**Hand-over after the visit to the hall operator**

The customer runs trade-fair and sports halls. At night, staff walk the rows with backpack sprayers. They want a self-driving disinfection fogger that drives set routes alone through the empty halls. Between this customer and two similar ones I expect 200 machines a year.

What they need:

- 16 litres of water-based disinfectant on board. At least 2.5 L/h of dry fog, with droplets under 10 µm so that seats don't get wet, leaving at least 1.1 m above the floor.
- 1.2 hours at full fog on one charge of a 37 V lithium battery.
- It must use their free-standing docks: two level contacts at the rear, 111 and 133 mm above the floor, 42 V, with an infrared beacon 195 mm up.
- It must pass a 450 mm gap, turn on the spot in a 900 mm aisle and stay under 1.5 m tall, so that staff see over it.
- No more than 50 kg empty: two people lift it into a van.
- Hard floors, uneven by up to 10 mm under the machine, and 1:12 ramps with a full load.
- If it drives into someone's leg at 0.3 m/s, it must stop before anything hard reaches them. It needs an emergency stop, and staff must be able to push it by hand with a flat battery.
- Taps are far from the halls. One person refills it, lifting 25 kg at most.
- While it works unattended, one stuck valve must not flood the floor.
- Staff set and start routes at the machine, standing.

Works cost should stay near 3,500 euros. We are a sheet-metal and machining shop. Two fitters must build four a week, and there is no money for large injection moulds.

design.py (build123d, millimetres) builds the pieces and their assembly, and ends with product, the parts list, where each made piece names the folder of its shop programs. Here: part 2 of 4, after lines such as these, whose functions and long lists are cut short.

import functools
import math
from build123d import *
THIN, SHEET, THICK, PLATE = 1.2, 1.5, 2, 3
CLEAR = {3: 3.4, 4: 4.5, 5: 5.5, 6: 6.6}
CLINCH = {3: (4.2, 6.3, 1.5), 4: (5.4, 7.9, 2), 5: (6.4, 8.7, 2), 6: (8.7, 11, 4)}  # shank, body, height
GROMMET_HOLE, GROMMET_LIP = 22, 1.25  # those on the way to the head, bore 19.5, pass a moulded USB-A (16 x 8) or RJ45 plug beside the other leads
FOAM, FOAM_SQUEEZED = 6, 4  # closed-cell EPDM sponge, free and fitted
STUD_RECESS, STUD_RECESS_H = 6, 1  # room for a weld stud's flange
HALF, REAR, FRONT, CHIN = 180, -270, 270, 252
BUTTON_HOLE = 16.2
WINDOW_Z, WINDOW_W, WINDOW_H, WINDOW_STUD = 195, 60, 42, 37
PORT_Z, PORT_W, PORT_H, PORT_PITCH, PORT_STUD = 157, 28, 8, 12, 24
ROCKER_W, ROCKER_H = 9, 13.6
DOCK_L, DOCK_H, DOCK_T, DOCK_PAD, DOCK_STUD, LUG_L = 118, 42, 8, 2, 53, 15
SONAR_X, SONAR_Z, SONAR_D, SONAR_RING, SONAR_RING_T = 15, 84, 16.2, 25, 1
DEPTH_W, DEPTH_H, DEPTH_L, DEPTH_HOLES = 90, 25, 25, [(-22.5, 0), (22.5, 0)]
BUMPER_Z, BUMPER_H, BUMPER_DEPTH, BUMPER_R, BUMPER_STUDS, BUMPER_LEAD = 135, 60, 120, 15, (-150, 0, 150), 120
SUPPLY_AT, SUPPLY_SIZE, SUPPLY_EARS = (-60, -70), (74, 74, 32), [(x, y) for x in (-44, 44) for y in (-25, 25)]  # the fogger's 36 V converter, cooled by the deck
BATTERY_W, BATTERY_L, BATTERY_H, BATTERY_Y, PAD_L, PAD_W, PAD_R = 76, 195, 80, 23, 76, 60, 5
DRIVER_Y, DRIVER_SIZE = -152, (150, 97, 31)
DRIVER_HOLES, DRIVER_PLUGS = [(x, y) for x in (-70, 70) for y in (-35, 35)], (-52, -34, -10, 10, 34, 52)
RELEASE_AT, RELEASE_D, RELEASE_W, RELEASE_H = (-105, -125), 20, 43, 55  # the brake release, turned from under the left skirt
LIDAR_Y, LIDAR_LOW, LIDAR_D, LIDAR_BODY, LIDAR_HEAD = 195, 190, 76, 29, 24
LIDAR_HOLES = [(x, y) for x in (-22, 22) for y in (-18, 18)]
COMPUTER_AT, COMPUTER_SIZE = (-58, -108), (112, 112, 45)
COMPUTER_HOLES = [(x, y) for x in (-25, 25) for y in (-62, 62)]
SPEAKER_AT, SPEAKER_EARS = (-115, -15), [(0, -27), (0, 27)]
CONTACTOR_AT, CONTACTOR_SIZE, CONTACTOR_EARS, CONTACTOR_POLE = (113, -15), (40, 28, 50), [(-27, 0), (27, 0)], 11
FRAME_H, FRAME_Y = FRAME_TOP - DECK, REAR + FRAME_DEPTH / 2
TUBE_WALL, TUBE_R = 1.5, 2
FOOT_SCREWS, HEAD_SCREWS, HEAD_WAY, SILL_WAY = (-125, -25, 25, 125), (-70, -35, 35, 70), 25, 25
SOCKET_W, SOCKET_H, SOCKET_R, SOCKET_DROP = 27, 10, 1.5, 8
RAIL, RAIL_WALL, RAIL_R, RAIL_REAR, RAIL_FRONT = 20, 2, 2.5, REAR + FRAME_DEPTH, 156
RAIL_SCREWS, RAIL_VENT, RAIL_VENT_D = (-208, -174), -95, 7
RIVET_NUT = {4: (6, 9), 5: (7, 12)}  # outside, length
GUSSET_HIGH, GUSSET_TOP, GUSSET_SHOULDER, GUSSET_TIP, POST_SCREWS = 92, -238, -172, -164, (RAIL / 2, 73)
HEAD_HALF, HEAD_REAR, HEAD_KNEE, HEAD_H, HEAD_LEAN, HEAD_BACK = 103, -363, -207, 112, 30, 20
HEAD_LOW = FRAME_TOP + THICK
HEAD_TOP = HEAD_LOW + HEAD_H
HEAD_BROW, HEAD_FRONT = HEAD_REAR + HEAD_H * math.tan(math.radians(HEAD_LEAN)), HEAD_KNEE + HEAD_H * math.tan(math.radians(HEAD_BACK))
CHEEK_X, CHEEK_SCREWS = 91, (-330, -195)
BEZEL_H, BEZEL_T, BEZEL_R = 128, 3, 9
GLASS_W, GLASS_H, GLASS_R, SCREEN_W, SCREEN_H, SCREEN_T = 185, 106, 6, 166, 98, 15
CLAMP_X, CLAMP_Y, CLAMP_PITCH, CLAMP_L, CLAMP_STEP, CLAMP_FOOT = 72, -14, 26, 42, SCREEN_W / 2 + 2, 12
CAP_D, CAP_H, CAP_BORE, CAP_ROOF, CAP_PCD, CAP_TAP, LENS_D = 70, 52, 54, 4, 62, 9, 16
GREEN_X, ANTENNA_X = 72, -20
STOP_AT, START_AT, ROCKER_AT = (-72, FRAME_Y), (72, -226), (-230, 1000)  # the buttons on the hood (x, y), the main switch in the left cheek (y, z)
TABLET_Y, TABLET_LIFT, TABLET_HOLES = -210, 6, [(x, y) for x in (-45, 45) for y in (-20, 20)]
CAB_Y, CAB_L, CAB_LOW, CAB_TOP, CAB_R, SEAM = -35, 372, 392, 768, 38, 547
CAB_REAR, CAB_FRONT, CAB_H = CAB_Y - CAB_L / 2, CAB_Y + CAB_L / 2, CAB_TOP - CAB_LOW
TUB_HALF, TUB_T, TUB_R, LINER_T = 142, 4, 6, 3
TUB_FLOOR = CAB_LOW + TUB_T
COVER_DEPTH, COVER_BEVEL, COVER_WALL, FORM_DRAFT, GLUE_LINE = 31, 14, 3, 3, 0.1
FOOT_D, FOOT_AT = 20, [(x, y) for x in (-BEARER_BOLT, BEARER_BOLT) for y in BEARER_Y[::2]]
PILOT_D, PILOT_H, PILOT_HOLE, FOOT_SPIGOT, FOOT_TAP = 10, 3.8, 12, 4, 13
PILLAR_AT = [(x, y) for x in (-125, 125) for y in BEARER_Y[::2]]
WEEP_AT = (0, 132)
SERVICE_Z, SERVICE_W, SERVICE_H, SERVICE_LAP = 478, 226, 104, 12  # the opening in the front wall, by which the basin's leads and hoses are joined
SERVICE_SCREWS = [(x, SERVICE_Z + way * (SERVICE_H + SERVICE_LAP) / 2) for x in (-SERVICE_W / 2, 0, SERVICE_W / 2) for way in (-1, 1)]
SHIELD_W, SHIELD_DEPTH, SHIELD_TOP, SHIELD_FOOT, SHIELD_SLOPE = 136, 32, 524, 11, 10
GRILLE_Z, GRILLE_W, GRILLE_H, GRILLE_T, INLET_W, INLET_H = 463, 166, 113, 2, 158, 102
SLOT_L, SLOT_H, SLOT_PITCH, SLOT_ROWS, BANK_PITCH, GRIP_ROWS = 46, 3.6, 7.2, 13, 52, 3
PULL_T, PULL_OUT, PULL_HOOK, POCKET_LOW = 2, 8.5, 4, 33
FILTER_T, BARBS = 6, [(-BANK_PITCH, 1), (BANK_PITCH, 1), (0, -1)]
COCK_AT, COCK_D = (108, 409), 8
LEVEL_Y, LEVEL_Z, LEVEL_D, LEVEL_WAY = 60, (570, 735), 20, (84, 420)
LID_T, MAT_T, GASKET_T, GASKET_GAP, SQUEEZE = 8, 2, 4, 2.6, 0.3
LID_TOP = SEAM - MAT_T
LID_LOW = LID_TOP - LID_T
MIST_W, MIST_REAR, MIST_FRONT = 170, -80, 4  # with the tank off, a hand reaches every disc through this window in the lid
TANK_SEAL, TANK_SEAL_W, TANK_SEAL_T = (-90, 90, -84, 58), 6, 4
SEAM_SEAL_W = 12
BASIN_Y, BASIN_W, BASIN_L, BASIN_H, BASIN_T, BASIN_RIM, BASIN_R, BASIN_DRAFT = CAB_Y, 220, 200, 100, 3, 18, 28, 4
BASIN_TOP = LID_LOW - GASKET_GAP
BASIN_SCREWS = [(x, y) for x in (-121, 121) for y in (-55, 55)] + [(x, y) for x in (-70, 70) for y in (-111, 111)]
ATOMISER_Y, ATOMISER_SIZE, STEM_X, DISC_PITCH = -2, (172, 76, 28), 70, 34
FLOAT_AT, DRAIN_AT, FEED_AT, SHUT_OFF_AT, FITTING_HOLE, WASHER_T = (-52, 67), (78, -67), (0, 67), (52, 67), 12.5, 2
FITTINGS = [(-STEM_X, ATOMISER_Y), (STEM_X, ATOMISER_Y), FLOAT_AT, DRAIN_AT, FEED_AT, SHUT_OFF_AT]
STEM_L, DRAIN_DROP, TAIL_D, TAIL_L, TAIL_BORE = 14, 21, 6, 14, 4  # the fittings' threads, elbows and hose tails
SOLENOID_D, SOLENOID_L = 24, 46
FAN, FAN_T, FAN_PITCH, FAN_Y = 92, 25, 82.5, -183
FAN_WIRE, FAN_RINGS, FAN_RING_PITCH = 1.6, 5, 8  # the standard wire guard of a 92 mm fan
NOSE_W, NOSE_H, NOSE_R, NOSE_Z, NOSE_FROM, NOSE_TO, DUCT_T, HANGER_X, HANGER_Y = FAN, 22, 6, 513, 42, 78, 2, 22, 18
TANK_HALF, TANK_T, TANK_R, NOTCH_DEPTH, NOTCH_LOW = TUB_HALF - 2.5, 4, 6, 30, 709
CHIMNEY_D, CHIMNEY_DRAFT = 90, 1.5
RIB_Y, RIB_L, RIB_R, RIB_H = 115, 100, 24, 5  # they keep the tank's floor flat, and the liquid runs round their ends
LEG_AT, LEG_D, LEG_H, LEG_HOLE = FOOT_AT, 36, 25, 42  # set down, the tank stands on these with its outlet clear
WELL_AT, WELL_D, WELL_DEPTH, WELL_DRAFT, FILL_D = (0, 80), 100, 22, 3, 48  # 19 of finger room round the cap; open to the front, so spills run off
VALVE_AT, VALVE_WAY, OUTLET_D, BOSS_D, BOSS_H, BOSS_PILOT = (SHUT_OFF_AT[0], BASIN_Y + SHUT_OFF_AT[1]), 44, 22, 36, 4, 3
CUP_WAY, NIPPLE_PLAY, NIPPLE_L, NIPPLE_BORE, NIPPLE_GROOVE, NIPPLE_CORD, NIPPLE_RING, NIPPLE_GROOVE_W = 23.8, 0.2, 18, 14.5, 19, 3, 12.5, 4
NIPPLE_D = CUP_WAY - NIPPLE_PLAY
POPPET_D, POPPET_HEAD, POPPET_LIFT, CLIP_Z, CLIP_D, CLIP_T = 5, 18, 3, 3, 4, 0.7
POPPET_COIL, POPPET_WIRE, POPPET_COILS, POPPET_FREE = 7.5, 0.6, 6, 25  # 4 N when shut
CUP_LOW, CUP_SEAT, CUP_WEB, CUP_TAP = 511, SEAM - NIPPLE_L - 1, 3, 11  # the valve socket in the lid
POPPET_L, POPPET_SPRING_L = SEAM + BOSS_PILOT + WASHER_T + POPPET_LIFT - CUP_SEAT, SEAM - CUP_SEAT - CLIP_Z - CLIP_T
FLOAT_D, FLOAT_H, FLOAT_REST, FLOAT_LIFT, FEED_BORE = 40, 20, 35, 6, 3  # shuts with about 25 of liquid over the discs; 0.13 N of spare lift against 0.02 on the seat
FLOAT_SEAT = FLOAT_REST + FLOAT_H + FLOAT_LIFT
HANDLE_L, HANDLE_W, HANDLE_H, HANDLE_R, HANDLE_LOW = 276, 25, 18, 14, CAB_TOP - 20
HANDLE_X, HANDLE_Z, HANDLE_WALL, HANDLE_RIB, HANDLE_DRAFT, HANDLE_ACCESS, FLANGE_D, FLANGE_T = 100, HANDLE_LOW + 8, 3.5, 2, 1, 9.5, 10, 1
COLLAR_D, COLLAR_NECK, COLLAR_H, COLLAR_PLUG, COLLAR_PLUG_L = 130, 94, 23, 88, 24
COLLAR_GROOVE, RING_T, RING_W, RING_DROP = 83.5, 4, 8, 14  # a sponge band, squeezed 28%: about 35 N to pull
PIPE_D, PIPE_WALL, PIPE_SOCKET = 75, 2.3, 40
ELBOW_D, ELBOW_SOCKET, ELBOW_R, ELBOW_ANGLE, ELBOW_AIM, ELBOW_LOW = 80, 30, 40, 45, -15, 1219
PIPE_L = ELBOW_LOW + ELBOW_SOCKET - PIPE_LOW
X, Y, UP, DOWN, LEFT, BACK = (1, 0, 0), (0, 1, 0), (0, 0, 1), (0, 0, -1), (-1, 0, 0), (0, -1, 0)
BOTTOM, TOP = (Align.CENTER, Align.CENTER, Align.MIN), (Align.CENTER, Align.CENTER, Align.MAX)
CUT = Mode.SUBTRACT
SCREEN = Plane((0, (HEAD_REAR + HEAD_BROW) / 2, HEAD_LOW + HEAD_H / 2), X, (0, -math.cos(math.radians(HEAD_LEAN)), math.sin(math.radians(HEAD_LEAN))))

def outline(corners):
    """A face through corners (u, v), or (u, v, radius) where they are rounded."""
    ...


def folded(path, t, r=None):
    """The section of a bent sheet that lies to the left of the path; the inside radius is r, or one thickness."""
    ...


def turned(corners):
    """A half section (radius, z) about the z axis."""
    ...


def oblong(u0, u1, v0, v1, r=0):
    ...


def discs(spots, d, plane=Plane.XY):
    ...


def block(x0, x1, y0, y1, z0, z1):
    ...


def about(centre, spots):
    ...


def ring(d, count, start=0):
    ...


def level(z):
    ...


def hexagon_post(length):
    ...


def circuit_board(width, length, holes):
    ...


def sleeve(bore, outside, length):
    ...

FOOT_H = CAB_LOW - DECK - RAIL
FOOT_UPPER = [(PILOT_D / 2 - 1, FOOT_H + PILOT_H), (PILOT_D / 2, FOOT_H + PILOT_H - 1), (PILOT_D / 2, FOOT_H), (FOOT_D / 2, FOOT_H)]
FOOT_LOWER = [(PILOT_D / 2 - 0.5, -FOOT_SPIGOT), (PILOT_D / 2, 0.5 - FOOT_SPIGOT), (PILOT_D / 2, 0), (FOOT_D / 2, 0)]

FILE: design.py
def make_foot():
    """Welded on a bearer; its pilot finds the hole in the tub."""
    with BuildPart() as foot:
        revolve(turned([(0, FOOT_H + PILOT_H), *FOOT_UPPER, *FOOT_LOWER[::-1], (0, -FOOT_SPIGOT)]))
        with Locations((0, 0, FOOT_H + PILOT_H)):
            Hole(2.5, FOOT_TAP)
            Hole(2.1, FOOT_TAP + 2)
    return foot.part


def make_rail_plug():
    core, rib = RAIL / 2 - RAIL_WALL - 0.5, RAIL / 2 - RAIL_WALL + 0.4
    with BuildPart() as plug:
        extrude(oblong(-RAIL / 2, RAIL / 2, -RAIL / 2, RAIL / 2, RAIL_R), 2)
        extrude(oblong(-core, core, -core, core, 1), -10)
        extrude([level(z) * oblong(-rib, rib, -rib, rib, 1.5) for z in (-2, -5, -8)], -1.5)
    return plug.part


GUSSET_HOLES = [(FRAME_Y, z) for z in POST_SCREWS] + [(y, RAIL / 2) for y in RAIL_SCREWS]


def make_gusset():
    with BuildPart() as gusset:
        with BuildSketch():
            add(outline([(REAR, 0, 1), (GUSSET_TIP, 0, 2), (GUSSET_TIP, RAIL - 3, 6), (GUSSET_SHOULDER, RAIL + 5), (GUSSET_TOP, GUSSET_HIGH, 20), (REAR, GUSSET_HIGH, 2)]))
            with Locations(*GUSSET_HOLES):
                Circle(CLEAR[4] / 2 + 0.25, mode=CUT)
        extrude(amount=THICK)
    return gusset.part


# ---- Head

def slopes(z):
    """The rear and front corners of the head's side at height z."""
    return (HEAD_REAR + (z - HEAD_LOW) * math.tan(math.radians(HEAD_LEAN)), z), (HEAD_FRONT - (z - HEAD_LOW) * math.tan(math.radians(HEAD_BACK)), z)


CAP_SCREWS = about((0, FRAME_Y), ring(CAP_PCD, 3, 90))


def make_head_hood():
    rear, front = slopes(HEAD_LOW + 0.8)
    with BuildPart() as hood:
        extrude(Plane.YZ * folded([front, (HEAD_KNEE, HEAD_TOP), (HEAD_BROW, HEAD_TOP), rear], THIN), HEAD_HALF - THIN, both=True)
        with BuildSketch(SCREEN):
            RectangleRounded(SCREEN_W + 1, SCREEN_H + 1, 2)
        extrude(amount=-THIN, mode=CUT)
        for spots, d in ((CAP_SCREWS, CLEAR[3]), ([(0, FRAME_Y)], GROMMET_HOLE), ([(GREEN_X, FRAME_Y), STOP_AT, START_AT], BUTTON_HOLE), ([(ANTENNA_X, FRAME_Y)], 6.5)):
            extrude(discs(spots, d, level(HEAD_TOP)), -THIN, mode=CUT)
    return hood.part


@functools.cache
def make_right_cheek():
    bend = 2 * THIN
    rear, front = slopes(HEAD_LOW + bend)
    with BuildPart() as cheek:
        extrude(Plane.YZ.offset(HEAD_HALF) * outline([rear, front, (HEAD_KNEE, HEAD_TOP, bend), (HEAD_BROW, HEAD_TOP, bend)]), -THIN)
        flange = folded([(CHEEK_X - 8, HEAD_LOW), (HEAD_HALF, HEAD_LOW), (HEAD_HALF, HEAD_LOW + 6)], THIN)
        extrude(Plane.XZ.offset(-HEAD_REAR - 6) * flange, HEAD_REAR - HEAD_FRONT + 12)
        extrude(discs([(CHEEK_X, y) for y in CHEEK_SCREWS], CLINCH[4][0], level(HEAD_LOW)), THIN, mode=CUT)
    return cheek.part


def make_left_cheek():
    with BuildPart() as cheek:
        add(mirror(make_right_cheek(), Plane.YZ, mode=Mode.PRIVATE))
        y, z = ROCKER_AT
        add(block(-HEAD_HALF, THIN - HEAD_HALF, y - ROCKER_W / 2, y + ROCKER_W / 2, z - ROCKER_H / 2, z + ROCKER_H / 2), mode=CUT)
    return cheek.part


def make_head_floor():
    with BuildPart() as floor:
        with BuildSketch():
            add(oblong(-HEAD_HALF + 1, HEAD_HALF - 1, HEAD_REAR + 1, HEAD_FRONT - 1, 3))
            for spots, d in (([(x, FRAME_Y) for x in HEAD_SCREWS] + CHEEK_AT, CLEAR[4] + 0.5), ([(0, FRAME_Y)], GROMMET_HOLE), (about((0, TABLET_Y), TABLET_HOLES), CLINCH[3][0])):
                with Locations(*spots):
                    Circle(d / 2, mode=CUT)
        extrude(amount=THICK)
    return floor.part


def make_bezel():
    with BuildPart() as bezel:
        with BuildSketch():
            RectangleRounded(2 * HEAD_HALF, BEZEL_H, BEZEL_R)
            RectangleRounded(GLASS_W + 0.8, GLASS_H + 0.8, GLASS_R + 0.4, mode=CUT)
        extrude(amount=BEZEL_T)
    return bezel.part


def make_screen_clamp():
    foot = -THIN - GASKET_GAP
    with BuildPart() as clamp:
        extrude(Plane.XZ * folded([(CLAMP_STEP + CLAMP_FOOT, foot), (CLAMP_STEP, foot), (CLAMP_STEP, -SCREEN_T), (CLAMP_X - 7, -SCREEN_T)], THIN), CLAMP_L / 2, both=True)
        with Locations((CLAMP_X, 0)), GridLocations(0, CLAMP_PITCH, 1, 2):
            Hole(CLEAR[3] / 2)
    return clamp.part


def make_clamp_pad():
    """Sponge, squeezed between clamp and hood: it draws the glass down whatever the bends' tolerance.."""
    with BuildPart() as pad:
        extrude(oblong(CLAMP_STEP + 3, CLAMP_STEP + CLAMP_FOOT, -CLAMP_L / 2, CLAMP_L / 2, 1), GASKET_T)
    return pad.part


def make_touchscreen():
    with BuildPart() as screen:
        with BuildSketch():
            RectangleRounded(GLASS_W, GLASS_H, GLASS_R)
        extrude(amount=BEZEL_T)
        with BuildSketch():
            RectangleRounded(SCREEN_W, SCREEN_H, 2)
        extrude(amount=-SCREEN_T)
        add(block(-12, 12, -20, -10, -SCREEN_T - 4, -SCREEN_T))
        extrude(discs(CLAMP_SCREWS, 3, level(-SCREEN_T)), 6, mode=CUT)
    return screen.part


CAP_INSIDE = [(CAP_BORE / 2, 0), (CAP_BORE / 2, CAP_H - CAP_ROOF), (LENS_D / 2, CAP_H - CAP_ROOF), (LENS_D / 2, CAP_H)]
CAP_EDGE = 2


def make_camera_cap():
    with BuildPart() as cap:
        revolve(turned([*CAP_INSIDE, (CAP_D / 2, CAP_H, CAP_EDGE), (CAP_D / 2, 0)]))
        extrude(discs(ring(CAP_PCD, 3, 90), 3), CAP_TAP, mode=CUT)
        extrude(discs(ring(CAP_PCD, 3, 90), 2.5), CAP_TAP + 2, mode=CUT)
    return cap.part


def make_camera():
    with BuildPart() as camera:
        revolve(turned([(0, CAP_ROOF - 1), (5, CAP_ROOF - 1), (6, CAP_ROOF), (LENS_D / 2 - GLUE_LINE, CAP_ROOF), (LENS_D / 2 - GLUE_LINE, 0), (13, 0), (13, -22), (0, -22)]))
    return camera.part


def make_antenna():
    with BuildPart() as antenna:
        revolve(turned([(0, -9), (3, -9), (3, 0), (4.5, 0), (4.5, 9), (3.5, 36, 3), (0, 36)]))
    return antenna.part


def make_screen_computer():
    with BuildPart() as computer:
        add(circuit_board(100, 50, TABLET_HOLES))
        for sizes in ((-16, 16, -8, 20, 1, 9), (-38, -22, -25, -5, 1, 14), (-6, 6, -25, -14, 1, 8), (20, 38, -25, -12, 1, 8), (22, 36, 4, 12, 1, 7), (-36, -24, 4, 12, 1, 7)):
            add(block(*sizes))
    return computer.part


# ---- Fogger cabinet

def make_tub():
    with BuildPart() as tub:
        extrude(Plane.YZ * folded([(CAB_REAR, SEAM - 0.5), (CAB_REAR, CAB_LOW), (CAB_FRONT, CAB_LOW), (CAB_FRONT, LID_TOP)], TUB_T, TUB_R), TUB_HALF, both=True)
        with BuildSketch(Plane.XZ.offset(-CAB_REAR)):
            with Locations((0, GRILLE_Z)):
                RectangleRounded(INLET_W, INLET_H, 3)
            with Locations(COCK_AT):
                Circle(COCK_D / 2)
        extrude(amount=-TUB_T, mode=CUT)
        with BuildSketch(Plane.XZ.offset(-CAB_FRONT)):
            with Locations((0, SERVICE_Z)):
                RectangleRounded(*SERVICE_OPENING)
            with Locations(*SERVICE_SCREWS):
                Circle(2)
        extrude(amount=TUB_T, mode=CUT)
        for spots, d in ((FOOT_AT, PILOT_HOLE), (PILLAR_AT, CLEAR[6]), ([WEEP_AT], 6)):
            extrude(discs(spots, d, level(CAB_LOW)), TUB_T, mode=CUT)
    return tub.part


SERVICE_PLATE, SERVICE_OPENING = (SERVICE_W + 2 * SERVICE_LAP, SERVICE_H + 2 * SERVICE_LAP, 6), (SERVICE_W, SERVICE_H, 8)


def make_service_plate():
    """Carries the fogger board, 38 above the tub's floor, and the sockets for the base's two leads.."""
    with BuildPart() as plate:
        with BuildSketch():
            with Locations((0, SERVICE_Z)):
                RectangleRounded(*SERVICE_PLATE)
            for spots, d in ((SERVICE_SCREWS, CLEAR[3] + 0.5), (FOG_STANDOFFS, CLINCH[3][0]), (FOG_SOCKETS, BUTTON_HOLE)):
                with Locations(*spots):
                    Circle(d / 2, mode=CUT)
        extrude(amount=THICK)
    return plate.part


def make_plate_gasket():
    with BuildPart() as gasket:
        with BuildSketch():
            RectangleRounded(*SERVICE_PLATE)
            RectangleRounded(*SERVICE_OPENING, mode=CUT)
            with Locations(*about((0, -SERVICE_Z), SERVICE_SCREWS)):
                Circle(CLEAR[3] / 2, mode=CUT)
        extrude(amount=GASKET_T)
    return gasket.part


def make_drip_shield():
    """A sloping roof on the service plate, over the board and its plugs.."""
    eave = (-SHIELD_DEPTH, -SHIELD_DEPTH * math.tan(math.radians(SHIELD_SLOPE)))
    with BuildPart() as shield:
        extrude(Plane.YZ * folded([(0, -SHIELD_FOOT), (0, 0), eave], SHEET), SHIELD_W / 2, both=True)
    return shield.part


def make_side_liner():
    low = TUB_R + TUB_T
    with BuildPart() as liner:
        with BuildSketch():
            add(outline([(CAB_REAR, CAB_LOW, low), (CAB_FRONT, CAB_LOW, low), (CAB_FRONT, CAB_TOP, CAB_R), (CAB_REAR, CAB_TOP, CAB_R)]))
            with Locations(*[(LEVEL_Y, z) for z in LEVEL_Z], LEVEL_WAY):
                Circle(LEVEL_D / 2, mode=CUT)
        extrude(amount=LINER_T)
    return liner.part


def cover_body(wall=0.0):
    """The side cover's outside, or with wall its inside: a drafted rim, a bevel and a flat face."""
    rim, lean = COVER_DEPTH - COVER_BEVEL, math.tan(math.radians(FORM_DRAFT))
    rows = [(0, wall), (rim - wall * 0.4, rim * lean + wall * 0.98), (COVER_DEPTH - wall, rim * lean + COVER_BEVEL + wall * 0.41)]
    with BuildPart() as body:
        loft([level(z) * oblong(-CAB_L / 2 + i, CAB_L / 2 - i, -CAB_H / 2 + i, CAB_H / 2 - i, CAB_R - i) for z, i in rows], ruled=True)
        creases = [e for e in body.edges() if e.bounding_box().min.Z > 1 and e.bounding_box().size.Z < 0.01]
        fillet(creases, 7 - wall)
    return body.part


def make_side_cover():
    with BuildPart() as cover:
        add(cover_body())
        add(cover_body(COVER_WALL), mode=CUT)
    return cover.part


GRILLE_RIM = 1.5


def make_grille():
    w, h, deep, top_slot = INLET_W / 2 - 0.3, INLET_H / 2 - 0.3, FILTER_T + 2, (SLOT_ROWS - 1) / 2 * SLOT_PITCH
    low, nose = -GRILLE_H / 2, GRILLE_T + PULL_OUT
    with BuildPart() as grille:
        with BuildSketch():
            add(outline([(-GRILLE_W / 2, low), (GRILLE_W / 2, low), (GRILLE_W / 2, -low, 4), (-GRILLE_W / 2, -low, 4)]))
            slots = [(bank * BANK_PITCH, top_slot - row * SLOT_PITCH) for bank in (-1, 0, 1) for row in range(0 if bank else GRIP_ROWS, SLOT_ROWS)]
            with Locations(*slots):
                Rectangle(SLOT_L, SLOT_H, mode=CUT)
        extrude(amount=GRILLE_T)
        with BuildSketch():
            RectangleRounded(2 * w, 2 * h, 3)
            RectangleRounded(2 * (w - GRILLE_RIM), 2 * (h - GRILLE_RIM), 3 - GRILLE_RIM, mode=CUT)
        extrude(amount=-deep)
        # The ledge along the lower edge turns down at its nose: a finger hooks behind it, on either side of the middle post.
        ledge = [(low, 0), (low, nose - PULL_T, 1), (low - PULL_HOOK, nose - PULL_T, 0.6), (low - PULL_HOOK, nose, 0.6), (low + PULL_T, nose, 3), (low + PULL_T, 0)]
        extrude(Plane.YZ * outline(ledge), GRILLE_W / 2, both=True)
        # The finger pocket runs down behind the face.
        add(block(-SLOT_L / 2 - GRILLE_RIM, SLOT_L / 2 + GRILLE_RIM, POCKET_LOW - GRILLE_RIM, h, -deep, 0))
        add([block(-SLOT_L / 2, SLOT_L / 2, POCKET_LOW, h, 1 - deep, 0), block(-SLOT_L / 2, SLOT_L / 2, top_slot - 2, -low, 0, GRILLE_T)], mode=CUT)
        for x, way in BARBS:  # each barb stands on 40 of rim that is slit free to spring; its 45 degree ramp lets go under a finger's pull
            add(block(x - 20, x + 20, way * h - 2, way * h + 2, -1, 0), mode=CUT)
            extrude(Plane.YZ.offset(x) * outline([(way * h, 0.25 - TUB_T), (way * (h + 1.05), -TUB_T - 0.8), (way * h, -deep)]), 5, both=True)
    return grille.part


FILTER_W, FILTER_H = INLET_W - 2, INLET_H - 2


def make_filter():  # open-cell foam
    with BuildPart() as pad:
        with BuildSketch():
            RectangleRounded(FILTER_W, FILTER_H, 2)
            add(oblong(-SLOT_L / 2 - GRILLE_RIM, SLOT_L / 2 + GRILLE_RIM, POCKET_LOW - GRILLE_RIM, FILTER_H), mode=CUT)
        extrude(amount=-FILTER_T)
    return pad.part


def make_fogger_post():
    return hexagon_post(LID_LOW - TUB_FLOOR)


LID_HALF, LID_L = TUB_HALF - 1, CAB_L - 2 * TUB_T - 2
HANGERS = [(x, FAN_Y + HANGER_Y) for x in (-HANGER_X, HANGER_X)]
LID_SCREWS = [(PILLAR_AT, 6), (about((0, BASIN_Y), BASIN_SCREWS) + HANGERS, 4)]


def make_basin_lid():
    with BuildPart() as lid:
        with BuildSketch():
            with Locations((0, CAB_Y)):
                RectangleRounded(2 * LID_HALF, LID_L, 4)
            add(oblong(-MIST_W / 2, MIST_W / 2, MIST_REAR, MIST_FRONT, 15), mode=CUT)
            for spots, d in (([VALVE_AT], VALVE_WAY), (LEG_AT, LEG_HOLE)):  # the legs' holes also let a driver down to the cabinet's screws
                with Locations(*spots):
                    Circle(d / 2, mode=CUT)
        extrude(amount=-LID_T)
        for spots, d in LID_SCREWS:
            with Locations(*spots):
                CounterSinkHole(CLEAR[d] / 2, 1.12 * d, counter_sink_angle=90)
    return lid.part


def seal_outline(grow):
    x0, x1, y0, y1 = TANK_SEAL
    return oblong(x0 - grow, x1 + grow, y0 - grow, y1 + grow, 12 + grow)


def make_tank_mat():
    """The tank stands on it."""
    with BuildPart() as mat:
        with BuildSketch():
            with Locations((0, CAB_Y)):
                RectangleRounded(2 * LID_HALF - 12, CAB_L - 2 * SEAM_SEAL_W - 1, 10)
            add(seal_outline(TANK_SEAL_W + 0.5), mode=CUT)
            with Locations(*LEG_AT):
                Circle(LEG_HOLE / 2 + 3, mode=CUT)
        extrude(amount=MAT_T)
    return mat.part


def make_tank_seal():
    """Light sealing foam round mist window and valve socket: the tank's weight closes it, and it takes no force to lift off.."""
    with BuildPart() as seal:
        extrude(seal_outline(TANK_SEAL_W) - seal_outline(0), TANK_SEAL_T)
    return seal.part


def make_seam_seal():
    """Light sealing foam, stuck on top of the tub's front wall."""
    with BuildPart() as seal:
        extrude(oblong(-TUB_HALF, TUB_HALF, -SEAM_SEAL_W, 0, 1), TANK_SEAL_T)
    return seal.part


CUP_MOUTH = SEAM - BOSS_H - 0.5
CUP_INSIDE = [(BOSS_D / 2 + 1, LID_TOP), (BOSS_D / 2 + 1, CUP_MOUTH), (CUP_WAY / 2 + 2, CUP_MOUTH), (CUP_WAY / 2, CUP_MOUTH - 2.5), (CUP_WAY / 2, CUP_SEAT)]
CUP_UPPER = [(VALVE_WAY / 2 - 0.5, LID_TOP), (VALVE_WAY / 2, LID_TOP - 0.5), (VALVE_WAY / 2, LID_LOW), (VALVE_WAY / 2 + 2, LID_LOW)]
CUP_LOWER = [(14.5, CUP_LOW), (15, CUP_LOW + 0.5), (15, LID_LOW - 3), (VALVE_WAY / 2 + 2, LID_LOW - 3)]
CUP_PORTS = ring(9, 3)


def make_valve_socket():
    """Takes the tank's nipple."""
    with BuildPart() as socket:
        revolve(turned([(0, CUP_SEAT), *CUP_INSIDE[::-1], *CUP_UPPER, *CUP_LOWER[::-1], (0, CUP_LOW)]))
        extrude(discs([(0, 0)], 16, level(CUP_LOW)), CUP_TAP, mode=CUT)
        extrude(discs([(0, 0)], 14.5, level(CUP_LOW)), CUP_SEAT - CUP_WEB - CUP_LOW, mode=CUT)
        extrude(discs(CUP_PORTS, 3.5, level(CUP_SEAT)), -CUP_WEB, mode=CUT)
    return socket.part


def basin_rim():
    return oblong(-BASIN_W / 2 - BASIN_RIM, BASIN_W / 2 + BASIN_RIM, -BASIN_L / 2 - BASIN_RIM, BASIN_L / 2 + BASIN_RIM, BASIN_R + BASIN_RIM)


def basin_body(wall=0.0):
    """The basin's outside under a slab, or with wall its inside; z = 0 is the top of the rim."""
    mouth = oblong(-BASIN_W / 2 + wall, BASIN_W / 2 - wall, -BASIN_L / 2 + wall, BASIN_L / 2 - wall, BASIN_R - wall)
    with BuildPart() as body:
        extrude(mouth, BASIN_H - wall, dir=DOWN, taper=BASIN_DRAFT)
        fillet(body.edges().group_by(Axis.Z)[0], 10 - wall)
        extrude(level(wall - BASIN_T) * basin_rim(), BASIN_T + 2)
        under = body.faces().filter_by(Plane.XY).filter_by_position(Axis.Z, wall - BASIN_T - 0.1, wall - BASIN_T + 0.1)[0]
        fillet(under.inner_wires()[0].edges(), 3 + wall)
    return body.part


def make_basin():
    with BuildPart() as basin:
        add(basin_body())
        add(basin_body(BASIN_T), mode=CUT)
        extrude(discs(BASIN_SCREWS, CLEAR[4] + 0.5), -BASIN_T, mode=CUT)
        extrude(discs(FITTINGS, FITTING_HOLE, level(-BASIN_H)), BASIN_T, mode=CUT)
        with BuildSketch(Plane.XZ.offset(BASIN_L / 2 + 2)):
            with Locations((0, NOSE_Z - BASIN_TOP)):
                RectangleRounded(NOSE_W + 0.8, NOSE_H + 0.8, NOSE_R + 0.4)
        extrude(amount=-12, mode=CUT)
    return basin.part


GASKET_WINDOW = BASIN_W + 4, BASIN_L + 4, BASIN_R + 2


def make_basin_gasket():
    with BuildPart() as gasket:
        with BuildSketch():
            add(basin_rim())
            RectangleRounded(*GASKET_WINDOW, mode=CUT)
            with Locations(*BASIN_SCREWS):
                Circle(CLEAR[4] / 2, mode=CUT)
        extrude(amount=GASKET_T)
    return gasket.part


FAN_HOLES = [(x, z) for x in (-FAN_PITCH / 2, FAN_PITCH / 2) for z in (-FAN_PITCH / 2, FAN_PITCH / 2)]


BASIN_WALL = Plane((0, BASIN_Y - BASIN_L / 2 + (BASIN_TOP - NOSE_Z) * math.tan(math.radians(BASIN_DRAFT)), NOSE_Z), X, (0, -math.cos(math.radians(BASIN_DRAFT)), -math.sin(math.radians(BASIN_DRAFT))))
SEAL_LAND = 4


def nose_outline(grow):
    return oblong(-NOSE_W / 2 - grow, NOSE_W / 2 + grow, -NOSE_H / 2 - grow, NOSE_H / 2 + grow, NOSE_R + grow)


def make_duct_seal():
    with BuildPart() as seal:
        extrude(nose_outline(SEAL_LAND) - nose_outline(-0.4), FOAM)
    return seal.part


def make_air_duct():
    """From the fan into the basin. The nose opens upward, above the liquid on a 10 degree slope, and the lid is the baffle that spreads the air.."""
    rise, flange, roof = NOSE_Z - GRILLE_Z, 8, LID_LOW - GRILLE_Z

    def passage(wall):
        mouth = FAN / 2 - wall
        nose, throat = (oblong(-NOSE_W / 2 + wall, NOSE_W / 2 - wall, rise - NOSE_H / 2 + wall, rise + NOSE_H / 2 - top, NOSE_R - wall) for top in (wall, 2 * wall))
        fan = oblong(-mouth, mouth, -mouth, mouth, 40 - wall)
        lower = oblong(-mouth, mouth, -mouth + wall, mouth, 40 - wall)
        sections = {0: fan, flange: lower, NOSE_FROM - wall: throat, NOSE_FROM + 2 * wall: nose, NOSE_TO - wall: nose}
        return [Plane.XZ.offset(-y) * face for y, face in sections.items()]

    with BuildPart() as duct:
        loft(passage(0)[1:], ruled=True)
        extrude(Plane.XZ * oblong(-FAN / 2 - 2, FAN / 2 + 2, -FAN / 2 - 2, FAN / 2 + 2, 6), -flange)
        hangers = [(x, HANGER_Y) for x in (-HANGER_X, HANGER_X)]
        extrude(discs(hangers, 11, level(roof)), -36)
        extrude(Pos(0, -FAN_Y, -GRILLE_Z) * (BASIN_WALL.offset(FOAM_SQUEEZED) * nose_outline(SEAL_LAND)), DUCT_T)
        loft(passage(DUCT_T), ruled=True, mode=CUT)
        add(block(-NOSE_W / 2 + NOSE_R + 1, NOSE_W / 2 - NOSE_R - 1, NOSE_TO - 22, NOSE_TO - DUCT_T - 1, rise, rise + NOSE_H), mode=CUT)
        extrude(discs(hangers, 5, level(roof)), -10, mode=CUT)
        extrude(discs(FAN_HOLES, 5, Plane.XZ), -flange, mode=CUT)
        extrude(discs([(0, flange / 2)], 4), -FAN, mode=CUT)  # drips leave here, ahead of the fan
    return duct.part


def make_fan_frame():
    with BuildPart() as fan:
        with BuildSketch():
            RectangleRounded(FAN, FAN, 5)
            Circle(FAN / 2 - 2, mode=CUT)
            with Locations(*FAN_HOLES):
                Circle(CLEAR[4] / 2, mode=CUT)
        extrude(amount=FAN_T)
        with BuildSketch():
            Circle(17)
            for angle in (45, 135):
                Rectangle(FAN, 4, rotation=angle)
        extrude(amount=3)
        revolve(turned([(0, 3), (4, 3), (4, 14), (6, 14), (6, 17), (0, 17)]))
    return fan.part


def make_fan_rotor():
    with BuildPart() as rotor:
        Cylinder(17, FAN_T - 5, align=BOTTOM)
        blade = Rot(50, 0, 0) * block(15, 41.5, -11, 11, -0.6, 0.6)
        with Locations((0, 0, 10)), PolarLocations(0, 7):
            add(blade)
        revolve(turned([(0, 0), (4.03, 0), (4.03, 9.95), (6.2, 9.95), (6.2, 13.05), (0, 13.05)]), mode=CUT)
    return rotor.part


def make_fan_guard():
    """Keeps the filter out of the rotor, and fingers too while the grille is off.."""
    with BuildPart() as guard:
        with BuildSketch():  # the round wire of legs and eyes is drawn square
            for angle in (45, 135):
                Rectangle(math.hypot(FAN_PITCH, FAN_PITCH), FAN_WIRE, rotation=angle)
            with Locations(*FAN_HOLES):
                Circle(CLEAR[4] / 2 + FAN_WIRE)
                Circle(CLEAR[4] / 2, mode=CUT)
        extrude(amount=FAN_WIRE)
        with Locations((0, 0, 1.25 * FAN_WIRE)):
            for k in range(1, FAN_RINGS + 1):
                Torus(k * FAN_RING_PITCH, FAN_WIRE / 2)
    return guard.part

def tank_body(wall=0.0):
    """The tank's outside, or with wall its inside: chimney, filler well, floor ribs, legs, and a notch under each handle."""
    y0, y1, z0, z1, step = CAB_REAR + wall, CAB_FRONT - wall, SEAM + wall, CAB_TOP - wall, NOTCH_LOW - wall
    r, top, lean = TANK_R + 1 - wall, CHIMNEY_D / 2 + wall, math.tan(math.radians(CHIMNEY_DRAFT))
    well, well_floor = WELL_D / 2 + wall, z1 - WELL_DEPTH
    with BuildPart(mode=Mode.PRIVATE) as bay:
        mouth = outline([(-well, CAB_FRONT), (-well, -well, well), (well, -well, well), (well, CAB_FRONT)])
        extrude(Pos(*WELL_AT, well_floor) * mouth, 2 * WELL_DEPTH, taper=-WELL_DRAFT)
        fillet(bay.edges().group_by(Axis.Z)[0].sort_by(Axis.Y)[:-1], TANK_R + wall)
    with BuildPart() as body:
        rear = [(y0 + NOTCH_DEPTH, z1, r), (y0 + NOTCH_DEPTH, step, TANK_R + wall), (y0, step, r), (y0, z0, r)]
        extrude(Plane.YZ * outline(rear + [(2 * CAB_Y - y, z, radius) for y, z, radius in rear[::-1]]), TANK_HALF - wall, both=True)
        fillet(body.edges().group_by(Axis.X)[0] + body.edges().group_by(Axis.X)[-1], TANK_R - wall)
        add(bay.part, mode=CUT)
        fillet([e for e in body.edges(Select.NEW) if e.bounding_box().max.Z > z1 - 0.01 or e.bounding_box().max.Y > y1 - NOTCH_DEPTH - 0.01], TANK_R - wall)
        chimney = turned([(0, z0 - 1), (top + 10, z0 - 1), (top + 10, z0), (top - (CAB_TOP - z0) * lean, z0, r - 1), (top - wall * lean, z1, r - 1), (top + 10, z1), (top + 10, z1 + 1), (0, z1 + 1)])
        revolve(Pos(0, CAB_Y) * chimney, Axis((0, CAB_Y, 0), UP), mode=CUT)
        rib, end = RIB_R + wall, RIB_L / 2 + RIB_R + wall
        for y in (CAB_Y - RIB_Y, CAB_Y + RIB_Y):
            core = (0, y, SEAM + RIB_H - RIB_R)
            revolve(Pos(core) * outline([(-end, 0), (end, 0), (end, rib, rib), (-end, rib, rib)]), Axis(core, X), mode=CUT)
        leg, sole = LEG_D / 2 - wall, z0 - LEG_H
        half_leg = turned([(0, sole), (leg - 2, sole, TANK_R - wall), (leg, z0, 4 + wall), (leg + 10, z0), (leg + 10, z0 + 1), (0, z0 + 1)])
        for spot in LEG_AT:
            revolve(Pos(*spot) * half_leg, Axis((*spot, 0), UP))
    return body.part


HANDLE_SCREWS = [(x, HANDLE_Z) for x in (-HANDLE_X, HANDLE_X)]


def make_tank():
    with BuildPart() as tank:
        add(tank_body())
        add(tank_body(TANK_T), mode=CUT)
        extrude(discs([WELL_AT], FILL_D, level(CAB_TOP - WELL_DEPTH)), -TANK_T, mode=CUT)
        extrude(discs([VALVE_AT], OUTLET_D, level(SEAM)), TANK_T, mode=CUT)
        for y, way in ((CAB_REAR + NOTCH_DEPTH, -1), (CAB_FRONT - NOTCH_DEPTH, 1)):
            extrude(discs(HANDLE_SCREWS, 7, Plane.XZ.offset(-y)), way * TANK_T, mode=CUT)
    return tank.part


HANDLE_BACK = Plane.XZ.rotated((HANDLE_DRAFT, 0, 0))
HANDLE_HOLES = [(x, z - HANDLE_LOW) for x, z in HANDLE_SCREWS]


def handle_body(wall=0.0, left=-HANDLE_L / 2, right=HANDLE_L / 2):
    """The handle's outside, or with wall one of its pockets."""
    high = HANDLE_H - wall
    lean = high * math.tan(math.radians(HANDLE_DRAFT))
    with BuildPart() as body:
        extrude(Plane.YZ * outline([(-wall, 0), (-wall - lean, high, 1.5), (wall - HANDLE_W + lean, high, HANDLE_R - wall), (wall - HANDLE_W, 0)]), HANDLE_L, both=True)
        extrude(Plane.XZ * outline([(left, 0), (right, 0), (right - 2 * lean, 2 * high), (left + 2 * lean, 2 * high)]), HANDLE_W, mode=Mode.INTERSECT)
    return body.part


def flange_slots():
    """Room for the rivet nuts' flanges, open upward for the mould.."""
    r = FLANGE_D / 2 + 0.5
    return [Solid.extrude(HANDLE_BACK * outline([(x - r, z - r, r - 1), (x + r, z - r, r - 1), (x + r + 0.5, HANDLE_H + 1), (x - r - 0.5, HANDLE_H + 1)]), HANDLE_BACK.z_dir * FLANGE_T) for x, z in HANDLE_HOLES]


def handle_pockets():
    end, rib = HANDLE_L / 2 - HANDLE_WALL, HANDLE_X - HANDLE_ACCESS
    return [handle_body(HANDLE_WALL, *span) for span in ((-end, -rib), (HANDLE_RIB - rib, rib - HANDLE_RIB), (rib, end))]


def make_handle():
    """Open below for the fingers; its back lies on the tank's wall. A second one at the front lets the tank be lifted level"""
    with BuildPart() as handle:
        add(handle_body())
        add(handle_pockets() + flange_slots(), mode=CUT)
        extrude(discs(HANDLE_HOLES, CLEAR[5], HANDLE_BACK), HANDLE_WALL + 2, mode=CUT)
        extrude(discs(HANDLE_HOLES, HANDLE_ACCESS, HANDLE_BACK.offset(HANDLE_WALL + 2)), HANDLE_W, mode=CUT)
    return handle.part


BOSS_UPPER = [(OUTLET_D / 2 - 0.5, BOSS_PILOT), (OUTLET_D / 2, BOSS_PILOT - 0.5), (OUTLET_D / 2, 0), (BOSS_D / 2, 0)]
BOSS_LOWER = [(NIPPLE_D / 2 - 1.2, -NIPPLE_L), (NIPPLE_D / 2, 1.5 - NIPPLE_L), (NIPPLE_D / 2, -BOSS_H), (BOSS_D / 2, -BOSS_H)]
BOSS_PORTS, BOSS_GUIDE = ring(11, 4), POPPET_D + 0.2


def make_outlet_boss():
    """z = 0 is the tank's underside. Its top is the poppet's seat.."""
    with BuildPart() as boss:
        revolve(turned([(BOSS_GUIDE / 2, 0), (BOSS_GUIDE / 2, BOSS_PILOT), *BOSS_UPPER, *BOSS_LOWER[::-1], (NIPPLE_BORE / 2, -NIPPLE_L), (NIPPLE_BORE / 2, 0)]))
        revolve(Plane.XZ * oblong(NIPPLE_GROOVE / 2, NIPPLE_D / 2, -NIPPLE_RING - NIPPLE_GROOVE_W / 2, -NIPPLE_RING + NIPPLE_GROOVE_W / 2), mode=CUT)
        extrude(discs(BOSS_PORTS, 3), BOSS_PILOT, mode=CUT)
    return boss.part


POPPET_OUTSIDE = [(POPPET_D / 2 - 0.5, 0), (POPPET_D / 2, 0.5), (POPPET_D / 2, POPPET_L), (POPPET_HEAD / 2, POPPET_L), (POPPET_HEAD / 2, POPPET_L + 2)]
CLIP_GROOVE = (CLIP_Z, CLIP_Z + CLIP_T + 0.05)


def make_poppet():
    """Its spring shuts the tank as soon as it is lifted.."""
    with BuildPart() as poppet:
        revolve(turned([(0, 0), *POPPET_OUTSIDE, (0, POPPET_L + 2)]))
        revolve(Plane.XZ * oblong(CLIP_D / 2, POPPET_D / 2, *CLIP_GROOVE), mode=CUT)
    return poppet.part


def make_poppet_spring():
    return sleeve(POPPET_COIL - 2 * POPPET_WIRE, POPPET_COIL, POPPET_SPRING_L)  # the room that the coils take as fitted


TAIL_COLLAR = 6


def make_feed_tail():
    with BuildPart() as tail:
        revolve(turned([(0, 10), (8, 10), (8, 0), (13, 0), (13, -2), (TAIL_D / 2, -2), (TAIL_D / 2, -TAIL_COLLAR - TAIL_L), (0, -TAIL_COLLAR - TAIL_L)]))
        extrude(hexagon(17), -TAIL_COLLAR)
        Hole(TAIL_BORE / 2)
    return tail.part


SOLENOID_DROP = DRAIN_DROP - BASIN_T - 2 * (WASHER_T - SQUEEZE)


def make_shut_off_valve():
    """Hangs under the basin, with its inlet up through the floor and its outlet toward +y. Without current it is shut.."""
    r = SOLENOID_D / 2
    with BuildPart() as valve:
        revolve(turned([(0, STEM_L + TAIL_L), (TAIL_D / 2, STEM_L + TAIL_L), (TAIL_D / 2, STEM_L), (6, STEM_L), (6, 0), (11, 0), (11, -SOLENOID_DROP), (0, -SOLENOID_DROP)]))
        extrude(Plane.XZ.offset(-r) * oblong(-r, r, -SOLENOID_DROP - r, r - SOLENOID_DROP, 3), SOLENOID_D)
        extrude(discs([(0, -SOLENOID_DROP)], SOLENOID_D - 1, Plane.XZ), SOLENOID_L)
        extrude(discs([(0, -SOLENOID_DROP)], TAIL_D, Plane.XZ), -r - TAIL_L)
        extrude(discs([(0, -SOLENOID_DROP)], TAIL_BORE, Plane.XZ.offset(-r)), -TAIL_L, mode=CUT)
        extrude(discs([(0, 0)], TAIL_BORE), STEM_L + TAIL_L, mode=CUT)
    return valve.part


def make_feed_valve():
    """Stands on the basin's floor and is fed from below."""
    outlet = FLOAT_SEAT + 6
    with BuildPart() as valve:
        add(make_drain_elbow())
        revolve(turned([(0, 2), (5, 2), (5, FLOAT_REST - 3), (9, FLOAT_REST - 3), (9, FLOAT_REST), (5, FLOAT_REST), (5, FLOAT_SEAT), (14, FLOAT_SEAT), (14, outlet + 6), (0, outlet + 6)]))
        extrude(discs([(0, 0)], FEED_BORE), outlet, mode=CUT)
        extrude(discs([(0, outlet)], 5, Plane.YZ), 15, both=True, mode=CUT)
    return valve.part


def make_valve_float():
    with BuildPart() as float_:
        revolve(turned([(5.2, FLOAT_REST), (FLOAT_D / 2, FLOAT_REST, 4), (FLOAT_D / 2, FLOAT_REST + FLOAT_H, 4), (5.2, FLOAT_REST + FLOAT_H)]))
    return float_.part


def make_filler_neck():
    with BuildPart() as neck:
        revolve(turned([(21, -TANK_T), (FILL_D / 2 - 0.1, -TANK_T), (FILL_D / 2 - 0.1, 0), (31, 0), (31, 3), (26, 3), (26, 15), (21, 15)]))
    return neck.part


def make_filler_cap():
    with BuildPart() as cap:
        revolve(turned([(26, 4), (29, 4), (29, 18, 2), (0.8, 18), (0.8, 15), (26, 15)]))
        with Locations((0, 0, 10)), PolarLocations(29, 12):
            Box(3, 3, 12)
    return cap.part


COLLAR_OUTSIDE = [(COLLAR_NECK / 2 - 3, COLLAR_H), (COLLAR_NECK / 2, COLLAR_H - 2), (COLLAR_D / 2, 2), (COLLAR_D / 2, 0)]
COLLAR_INSIDE = [(PIPE_D / 2 + 0.85, COLLAR_H), (PIPE_D / 2 + 0.05, COLLAR_H - 0.8), (PIPE_D / 2 + 0.05, COLLAR_H - PIPE_SOCKET), (PIPE_D / 2 - PIPE_WALL, COLLAR_H - PIPE_SOCKET), (PIPE_D / 2 - PIPE_WALL, -COLLAR_PLUG_L)]
COLLAR_UNDER = [(COLLAR_PLUG / 2 - 1, -COLLAR_PLUG_L), (COLLAR_PLUG / 2, -COLLAR_PLUG_L + 2), (COLLAR_PLUG / 2, 0), (COLLAR_D / 2, 0)]
GROOVE_W = RING_W + 1


def make_collar():
    with BuildPart() as collar:
        revolve(turned([*COLLAR_INSIDE, *COLLAR_UNDER[:-1], *COLLAR_OUTSIDE[::-1]]))
        revolve(Plane.XZ * oblong(COLLAR_GROOVE / 2, COLLAR_PLUG / 2, -RING_DROP - GROOVE_W / 2, -RING_DROP + GROOVE_W / 2), mode=CUT)
    return collar.part


def make_o_ring(bore, cord):
    with BuildPart() as o_ring:
        Torus((bore + cord) / 2, cord / 2)
    return o_ring.part


def make_mist_pipe():
    return sleeve(PIPE_D - 2 * PIPE_WALL, PIPE_D, PIPE_L)


def make_elbow():
    """A 45 degree socket elbow for 75 mm PVC pipe."""
    bend, bore = Axis((ELBOW_R, 0, ELBOW_SOCKET), Y), PIPE_D + GLUE_LINE
    with BuildPart() as elbow:
        socket = sleeve(bore, ELBOW_D, ELBOW_SOCKET)
        add(socket)
        with BuildSketch(level(ELBOW_SOCKET)):
            Circle(ELBOW_D / 2 - 1)
            Circle(PIPE_D / 2 - PIPE_WALL, mode=CUT)
        revolve(axis=bend, revolution_arc=ELBOW_ANGLE)
        add((Pos(0, 0, ELBOW_SOCKET) * socket).rotate(bend, ELBOW_ANGLE))
    return elbow.part


def make_atomiser():
    w, l, h = ATOMISER_SIZE
    with BuildPart() as atomiser:
        with BuildSketch():
            RectangleRounded(w, l, 10)
        extrude(amount=h)
        with Locations((0, 0, h)), GridLocations(DISC_PITCH, DISC_PITCH, 5, 2):
            Cylinder(14, 2, align=BOTTOM)
            Cylinder(10, 6, mode=CUT)
        extrude(discs([(-STEM_X, 0), (STEM_X, 0)], 12), -STEM_L)
    return atomiser.part


def make_float_switch():
    """The lower float guards against dry running."""
    with BuildPart() as switch:
        revolve(turned([(0, -STEM_L), (6, -STEM_L), (6, 0), (11, 0), (11, 4), (4, 4), (4, 79), (7, 79), (7, 81), (0, 81)]))
        for low in (34, 57):
            revolve(turned([(4, low), (12, low, 3), (12, low + 16, 3), (4, low + 16)]))
    return switch.part


DRAIN_BORE, DRAIN_R = 6, 4.5


def make_drain_elbow():
    """A bulkhead fitting."""
    with BuildPart() as drain:
        revolve(turned([(0, -DRAIN_DROP - DRAIN_R), (DRAIN_R, -DRAIN_DROP - DRAIN_R), (DRAIN_R, -STEM_L), (6, -STEM_L), (6, 0), (11, 0), (11, 2), (0, 2)]))
        extrude(discs([(0, 0)], DRAIN_BORE, level(2)), -2 - DRAIN_DROP - DRAIN_BORE / 2, mode=CUT)
        extrude(discs([(0, -DRAIN_DROP)], DRAIN_BORE - 0.5, Plane.YZ), DRAIN_R, mode=CUT)
    return drain.part


COCK_BODY, COCK_TAIL = 20, 13


def make_drain_cock():
    """z = 0 is the wall's outer face. A hose is pushed on its tail and led to a bucket; half a turn of the tail then empties the basin, and only the basin."""
    r = TAIL_D / 2
    with BuildPart() as cock:
        revolve(turned([(0, COCK_TAIL), (r - 0.3, COCK_TAIL), (r + 0.4, COCK_TAIL - 4), (r, COCK_TAIL - 4), (r, 3), (COCK_D / 2, 3), (COCK_D / 2, -TUB_T), (6, -TUB_T), (6, -COCK_BODY),
                        (r, -COCK_BODY), (r, -COCK_BODY - TAIL_L), (0, -COCK_BODY - TAIL_L)]))
        with Locations((0, 0, COCK_TAIL)):
            Hole(TAIL_BORE / 2, COCK_TAIL + TUB_T)
    return cock.part


def make_drain_cap():
    """Pushed on the drain cock's tail, it holds the liquid if the cock sticks open."""
    r = TAIL_D / 2 + 0.25  # free size, stretched over the tail's barb
    with BuildPart() as cap:
        revolve(turned([(r, 4), (5, 4), (5, COCK_TAIL + 3, 1), (0, COCK_TAIL + 3), (0, COCK_TAIL), (r, COCK_TAIL)]))
    return cap.part


def make_level_sensor():
    with BuildPart() as sensor:
        revolve(turned([(0, -1), (14, -1), (14, 0), (LEVEL_D / 2 - GLUE_LINE, 0), (LEVEL_D / 2 - GLUE_LINE, 16, 2), (0, 16)]))
    return sensor.part


# ---- Bought electrics; panel parts have the panel's face at z = 0

def make_stop_button():
    with BuildPart() as button:
        revolve(turned([(0, 15), (8, 15), (12.5, 13, 2), (12.5, 7), (7, 6), (7, 3), (10, 3), (10, 0), (8, 0), (8, -12), (6.5, -12), (6.5, -24), (0, -24)]))
    return button.part


def make_push_button(high):
    with BuildPart() as button:
        revolve(turned([(0, high), (7, high, 1), (7, high - 2), (9, high - 2), (11, high - 3.5), (11, 0), (8, 0), (8, -12), (6.5, -12), (6.5, -24), (0, -24)]))
    return button.part


def make_rocker_switch():
    w, h = ROCKER_W / 2 - 0.1, ROCKER_H / 2 - 0.1
    with BuildPart() as switch:
        add([block(-5.3, 5.3, -7.5, 7.5, 0, 1.5), block(-w, w, -h, h, -12, 0), block(-2, 2, -4, 4, -18, -12)])
        extrude(Plane.YZ * outline([(-5.5, 1.5), (5.5, 1.5), (5.5, 4.5), (0, 2.5)]), 3.5, both=True)
        for way in (-1, 1):
            extrude(Plane.YZ * outline([(way * h, -THIN - 0.05), (way * (h + 0.6), -THIN - 0.5), (way * h, -8)]), 2, both=True)
    return switch.part


def make_brake_release():
    """A cam switch that stands behind the chassis plate, with its thumb blade below.."""
    half = RELEASE_W / 2
    with BuildPart() as switch:
        extrude(level(-PLATE) * oblong(-half, half, -half, half, 8), -RELEASE_H)
        extrude(discs([(0, 0)], RELEASE_D, level(-PLATE)), PLATE + 12)
        extrude(oblong(-9, 9, -3, 3, 2.5), 27)
    return switch.part


def make_contactor():
    """Its two main leads leave at the top, the coil's between them.."""
    w, l, h = CONTACTOR_SIZE
    with BuildPart() as contactor:
        extrude(oblong(-w / 2, w / 2, -l / 2, l / 2, 3), h - 6)
        extrude(oblong(-w / 2 - 13, w / 2 + 13, -8, 8, 4), 2)
        extrude(discs([(-CONTACTOR_POLE, 0), (CONTACTOR_POLE, 0)], 12) + discs([(0, 0)], 6), h)
        with Locations(*CONTACTOR_EARS):
            Hole(CLEAR[4] / 2)
    return contactor.part


def make_dock_eye():
    """The infrared docking receiver behind its dark window; z = 0 is the back of the panel."""
    with BuildPart() as eye:
        extrude(oblong(-WINDOW_W / 2, WINDOW_W / 2, -WINDOW_H / 2, WINDOW_H / 2, 1), SHEET + 0.3)
        add([block(-WINDOW_STUD - 5, WINDOW_STUD + 5, -WINDOW_H / 2 - 1, WINDOW_H / 2 + 1, -2, 0), block(-28, 28, -18, 18, -14, -2)])
        with GridLocations(2 * WINDOW_STUD, 0, 2, 1):
            CounterBoreHole(CLEAR[3] / 2, STUD_RECESS / 2, STUD_RECESS_H)
    return eye.part


def make_service_ports():
    with BuildPart() as ports:
        add([block(-PORT_STUD - 5, PORT_STUD + 5, -12, 12, -2, 0), block(-16, 16, -11, 11, -16, -2)])
        with BuildSketch():
            with GridLocations(0, PORT_PITCH, 1, 2):
                RectangleRounded(PORT_W, PORT_H, 1)
        extrude(amount=SHEET + 0.3)
        with GridLocations(15, PORT_PITCH, 2, 2):
            Box(10, 3, 12, mode=CUT)
        with GridLocations(2 * PORT_STUD, 0, 2, 1):
            CounterBoreHole(CLEAR[3] / 2, STUD_RECESS / 2, STUD_RECESS_H)
    return ports.part


def make_ring_terminal():
    with BuildPart() as terminal:
        extrude(oblong(-4, LUG_L - 6, -4, 4, 3.9), 0.8)
        extrude(discs([(0, 2.5)], 5, Plane.YZ.offset(LUG_L - 8)), 8)
        Hole(2.15)
    return terminal.part


def make_sonar():
    with BuildPart() as sonar:
        revolve(turned([(0, 0.4), (6, 0.4), (6.5, 1), (SONAR_D / 2 + 0.6, 1), (SONAR_D / 2 + 0.6, 0), (8, 0), (8, -11), (6, -11), (6, -14), (0, -14)]))
    return sonar.part


def make_frame_socket():
    w, h = SOCKET_W / 2 - 0.1, SOCKET_H / 2 - 0.1
    with BuildPart() as socket:
        add(block(-15, 15, -6, 6, 0, 1))
        extrude(oblong(-w, w, -h, h, SOCKET_R), -8)
        Box(13, 5, 12, mode=CUT)
        for way in (-1, 1):
            extrude(Plane.XZ * outline([(way * w, -TUBE_WALL - 0.05), (way * (w + 0.8), -TUBE_WALL - 0.5), (way * w, -7)]), 2, both=True)
    return socket.part


def make_depth_camera():
    with BuildPart() as camera:
        with BuildSketch():
            RectangleRounded(DEPTH_W, DEPTH_H, 8)
        extrude(amount=DEPTH_L)
        extrude(discs([(x, 0) for x in (-30, -15, 20, 33)], 8, level(DEPTH_L)), -0.6, mode=CUT)
        extrude(discs(DEPTH_HOLES, 3), 5, mode=CUT)
    return camera.part


def make_bumper():
    """Skinned switching foam on a back plate, with three studs and its lead's sleeve."""
    with BuildPart() as bumper:
        extrude(Plane.XZ * outline([(-HALF, 0), (HALF, 0), (HALF, BUMPER_DEPTH, BUMPER_R), (-HALF, BUMPER_DEPTH, BUMPER_R)]), BUMPER_H / 2, both=True)
        fillet([e for e in bumper.edges() if e.bounding_box().size.Y < 0.01 and e.bounding_box().max.Z > 1], 8)
        extrude(discs([(x, 0) for x in BUMPER_STUDS], 4), -8)
        extrude(discs([(BUMPER_LEAD, 0)], 7), -8)
    return bumper.part


def make_fogger_supply():
    w, l, h = SUPPLY_SIZE
    with BuildPart() as supply:
        extrude(oblong(-w / 2, w / 2, -l / 2, l / 2, 3), -h)
        extrude(oblong(-w / 2 - 13, w / 2 + 13, -l / 2, l / 2, 3), -3)
        with Locations((0, 0, -h)), GridLocations(8, 0, 8, 1):
            Box(4, l, 12, mode=CUT)
        with Locations(*SUPPLY_EARS):
            Hole(CLEAR[3] / 2)
    return supply.part


PLUG_L = 36


def make_round_socket():
    with BuildPart() as socket:
        revolve(turned([(0, 10), (7, 10), (7, 2), (9.5, 2), (9.5, 0), (8, 0), (8, -12), (6, -12), (6, -18), (0, -18)]))
    return socket.part


def make_round_plug():
    with BuildPart() as plug:
        revolve(turned([(0, 10), (7, 10), (7, 3), (9.5, 3), (9.5, 13), (7.5, 14), (7.5, 28), (4.5, PLUG_L), (0, PLUG_L)]))
    return plug.part


def make_battery():
    with BuildPart() as battery:
        with BuildSketch():
            RectangleRounded(BATTERY_W, BATTERY_L, 5)
        extrude(amount=BATTERY_H)
        chamfer(battery.edges().group_by(Axis.Z)[-1], 2)
        with Locations((0, -BATTERY_L / 2 + 14, BATTERY_H)):
            Box(18, 10, 6, align=BOTTOM)
    return battery.part


def make_motor_driver():
    w, l, h = DRIVER_SIZE
    with BuildPart() as driver:
        add([block(-w / 2, w / 2, -l / 2, l / 2, 0, 3), block(-w / 2 + 11, w / 2 - 11, -l / 2, l / 2, 3, h)])
        with Locations((0, -18, h)), GridLocations(8, 0, 15, 1):
            Box(4, 62, 12, mode=CUT)
        with Locations(*[(x, l / 2 - 10, h) for x in DRIVER_PLUGS]):
            Box(16, 10, 7, align=BOTTOM)
        with Locations(*DRIVER_HOLES):
            Hole(CLEAR[4] / 2)
    return driver.part


def make_computer():
    w, l, h = COMPUTER_SIZE
    with BuildPart() as computer:
        with BuildSketch():
            RectangleRounded(w, l, 6)
        extrude(amount=h)
        with Locations((0, 0, h)), GridLocations(8, 0, 12, 1):
            Box(4, l, 16, mode=CUT)
        with Locations((0, 0, 20)), GridLocations(25, l, 4, 2):
            Box(15, 4, 10)
        extrude([oblong(x - 7, x + 7, y - 8, y + 8, 3).translate((0, -3 * y / abs(y))) for x, y in COMPUTER_HOLES], 2)
        extrude(discs(COMPUTER_HOLES, CLEAR[4]), 2, mode=CUT)
    return computer.part


def make_speaker():
    with BuildPart() as speaker:
        extrude(oblong(-20, 20, -20, 20, 4), 20)
        extrude(oblong(-6, 6, -32, 32, 3), 2)
        revolve(turned([(0, 16), (6, 15), (16, 20), (0, 20)]), mode=CUT)
        with Locations(*SPEAKER_EARS):
            Hole(CLEAR[3] / 2)
    return speaker.part


def make_lidar_base():
    with BuildPart() as base:
        revolve(turned([(0, 0), (LIDAR_D / 2, 0), (LIDAR_D / 2, LIDAR_BODY, 2), (10, LIDAR_BODY), (10, LIDAR_BODY + 5), (13, LIDAR_BODY + 5), (13, LIDAR_BODY + 9), (0, LIDAR_BODY + 9)]))
        extrude(discs(LIDAR_HOLES, 3), 6, mode=CUT)
    return base.part


def make_lidar_head():
    with BuildPart() as head:
        revolve(turned([(10.03, 1), (35, 1), (34, LIDAR_HEAD, 4), (0, LIDAR_HEAD), (0, 9.05), (13.2, 9.05), (13.2, 4.95), (10.03, 4.95)]))
        extrude(discs([(-11, 13), (11, 13)], 11, Plane.XZ.offset(-26)), -10, mode=CUT)
    return head.part


# ---- Standard parts

def hexagon(across):
    return Face(Wire.make_polygon([(x, y) for x, y in ring(across / math.cos(math.pi / 6), 6)]))


def screw(head, d, length, key, top):
    with BuildPart() as piece:
        revolve(turned([(0, top), *head, (d / 2, 0.12 * d - length), (0.38 * d, -length), (0, -length)]))
        extrude(level(top) * hexagon(key), -0.35 * d, mode=CUT)
    return piece.part


@functools.cache
def make_button_screw(d, length):
    head, high, key = {3: (5.7, 1.65, 2), 4: (7.6, 2.2, 2.5), 5: (9.5, 2.75, 3), 6: (10.5, 3.3, 4)}[d]
    return screw([(0.25 * head, high), (0.42 * head, 0.6 * high), (head / 2, 0.15 * high), (head / 2, 0), (d / 2, 0)], d, length, key, high)


@functools.cache
def make_cap_screw(d, length):
    head, key = {3: (5.5, 2.5), 4: (7, 3), 5: (8.5, 4), 6: (10, 5)}[d]
    return screw([(0.45 * head, d), (head / 2, 0.9 * d), (head / 2, 0), (d / 2, 0)], d, length, key, d)


@functools.cache
def make_washer_screw(d, length, washer, t, head=make_cap_screw):
    """A socket screw with a captive washer, whose face is z = 0."""
    with BuildPart() as piece:
        add(Pos(0, 0, t) * head(d, length))
        Cylinder(washer / 2, t, align=BOTTOM)
    return piece.part


@functools.cache
def make_sunk_screw(d, length):
    return screw([(1.12 * d, 0), (d / 2, -0.62 * d)], d, length, {4: 2.5, 6: 4}[d], 0)


@functools.cache
def make_set_screw(d, length):
    return screw([(d / 2, 0)], d, length, d / 2, 0)


@functools.cache
def make_nut(d, across, high, collar=0):
    with BuildPart() as nut:
        extrude(hexagon(across), high)
        if collar:
            Cylinder(0.46 * across, high + collar, align=BOTTOM)
        Hole(d / 2)
    return nut.part


@functools.cache
def make_clinch_nut(d):
    shank, body, high = CLINCH[d]
    with BuildPart() as nut:
        revolve(turned([(d / 2, -0.9), (shank / 2, -0.9), (shank / 2, 0), (body / 2, 0), (body / 2, high), (d / 2, high)]))
    return nut.part


@functools.cache
def make_stud(d, length, welded=False):  # a clinch stud's flush head, sunk in the sheet, is left out
    with BuildPart() as stud:
        revolve(turned([(0, 0), (d / 2, 0), (d / 2, length - 0.12 * d), (0.38 * d, length), (0, length)]))
        if welded:  # the flange of ISO 13918 PT
            Cylinder(d / 2 + 0.75, 0.8, align=BOTTOM)
    return stud.part


def make_insert(d, length):
    with BuildPart() as insert:
        Cylinder(d / 2 + 0.5, length, align=TOP)
        Hole(d / 2)
    return insert.part


@functools.cache
def make_flush_nut(d):  # a flush rivet nut, drawn without its knurl and the bulge behind the wall
    with BuildPart() as nut:
        Cylinder(RIVET_NUT[d][0] / 2, RIVET_NUT[d][1], align=TOP)
        Hole(d / 2)
    return nut.part
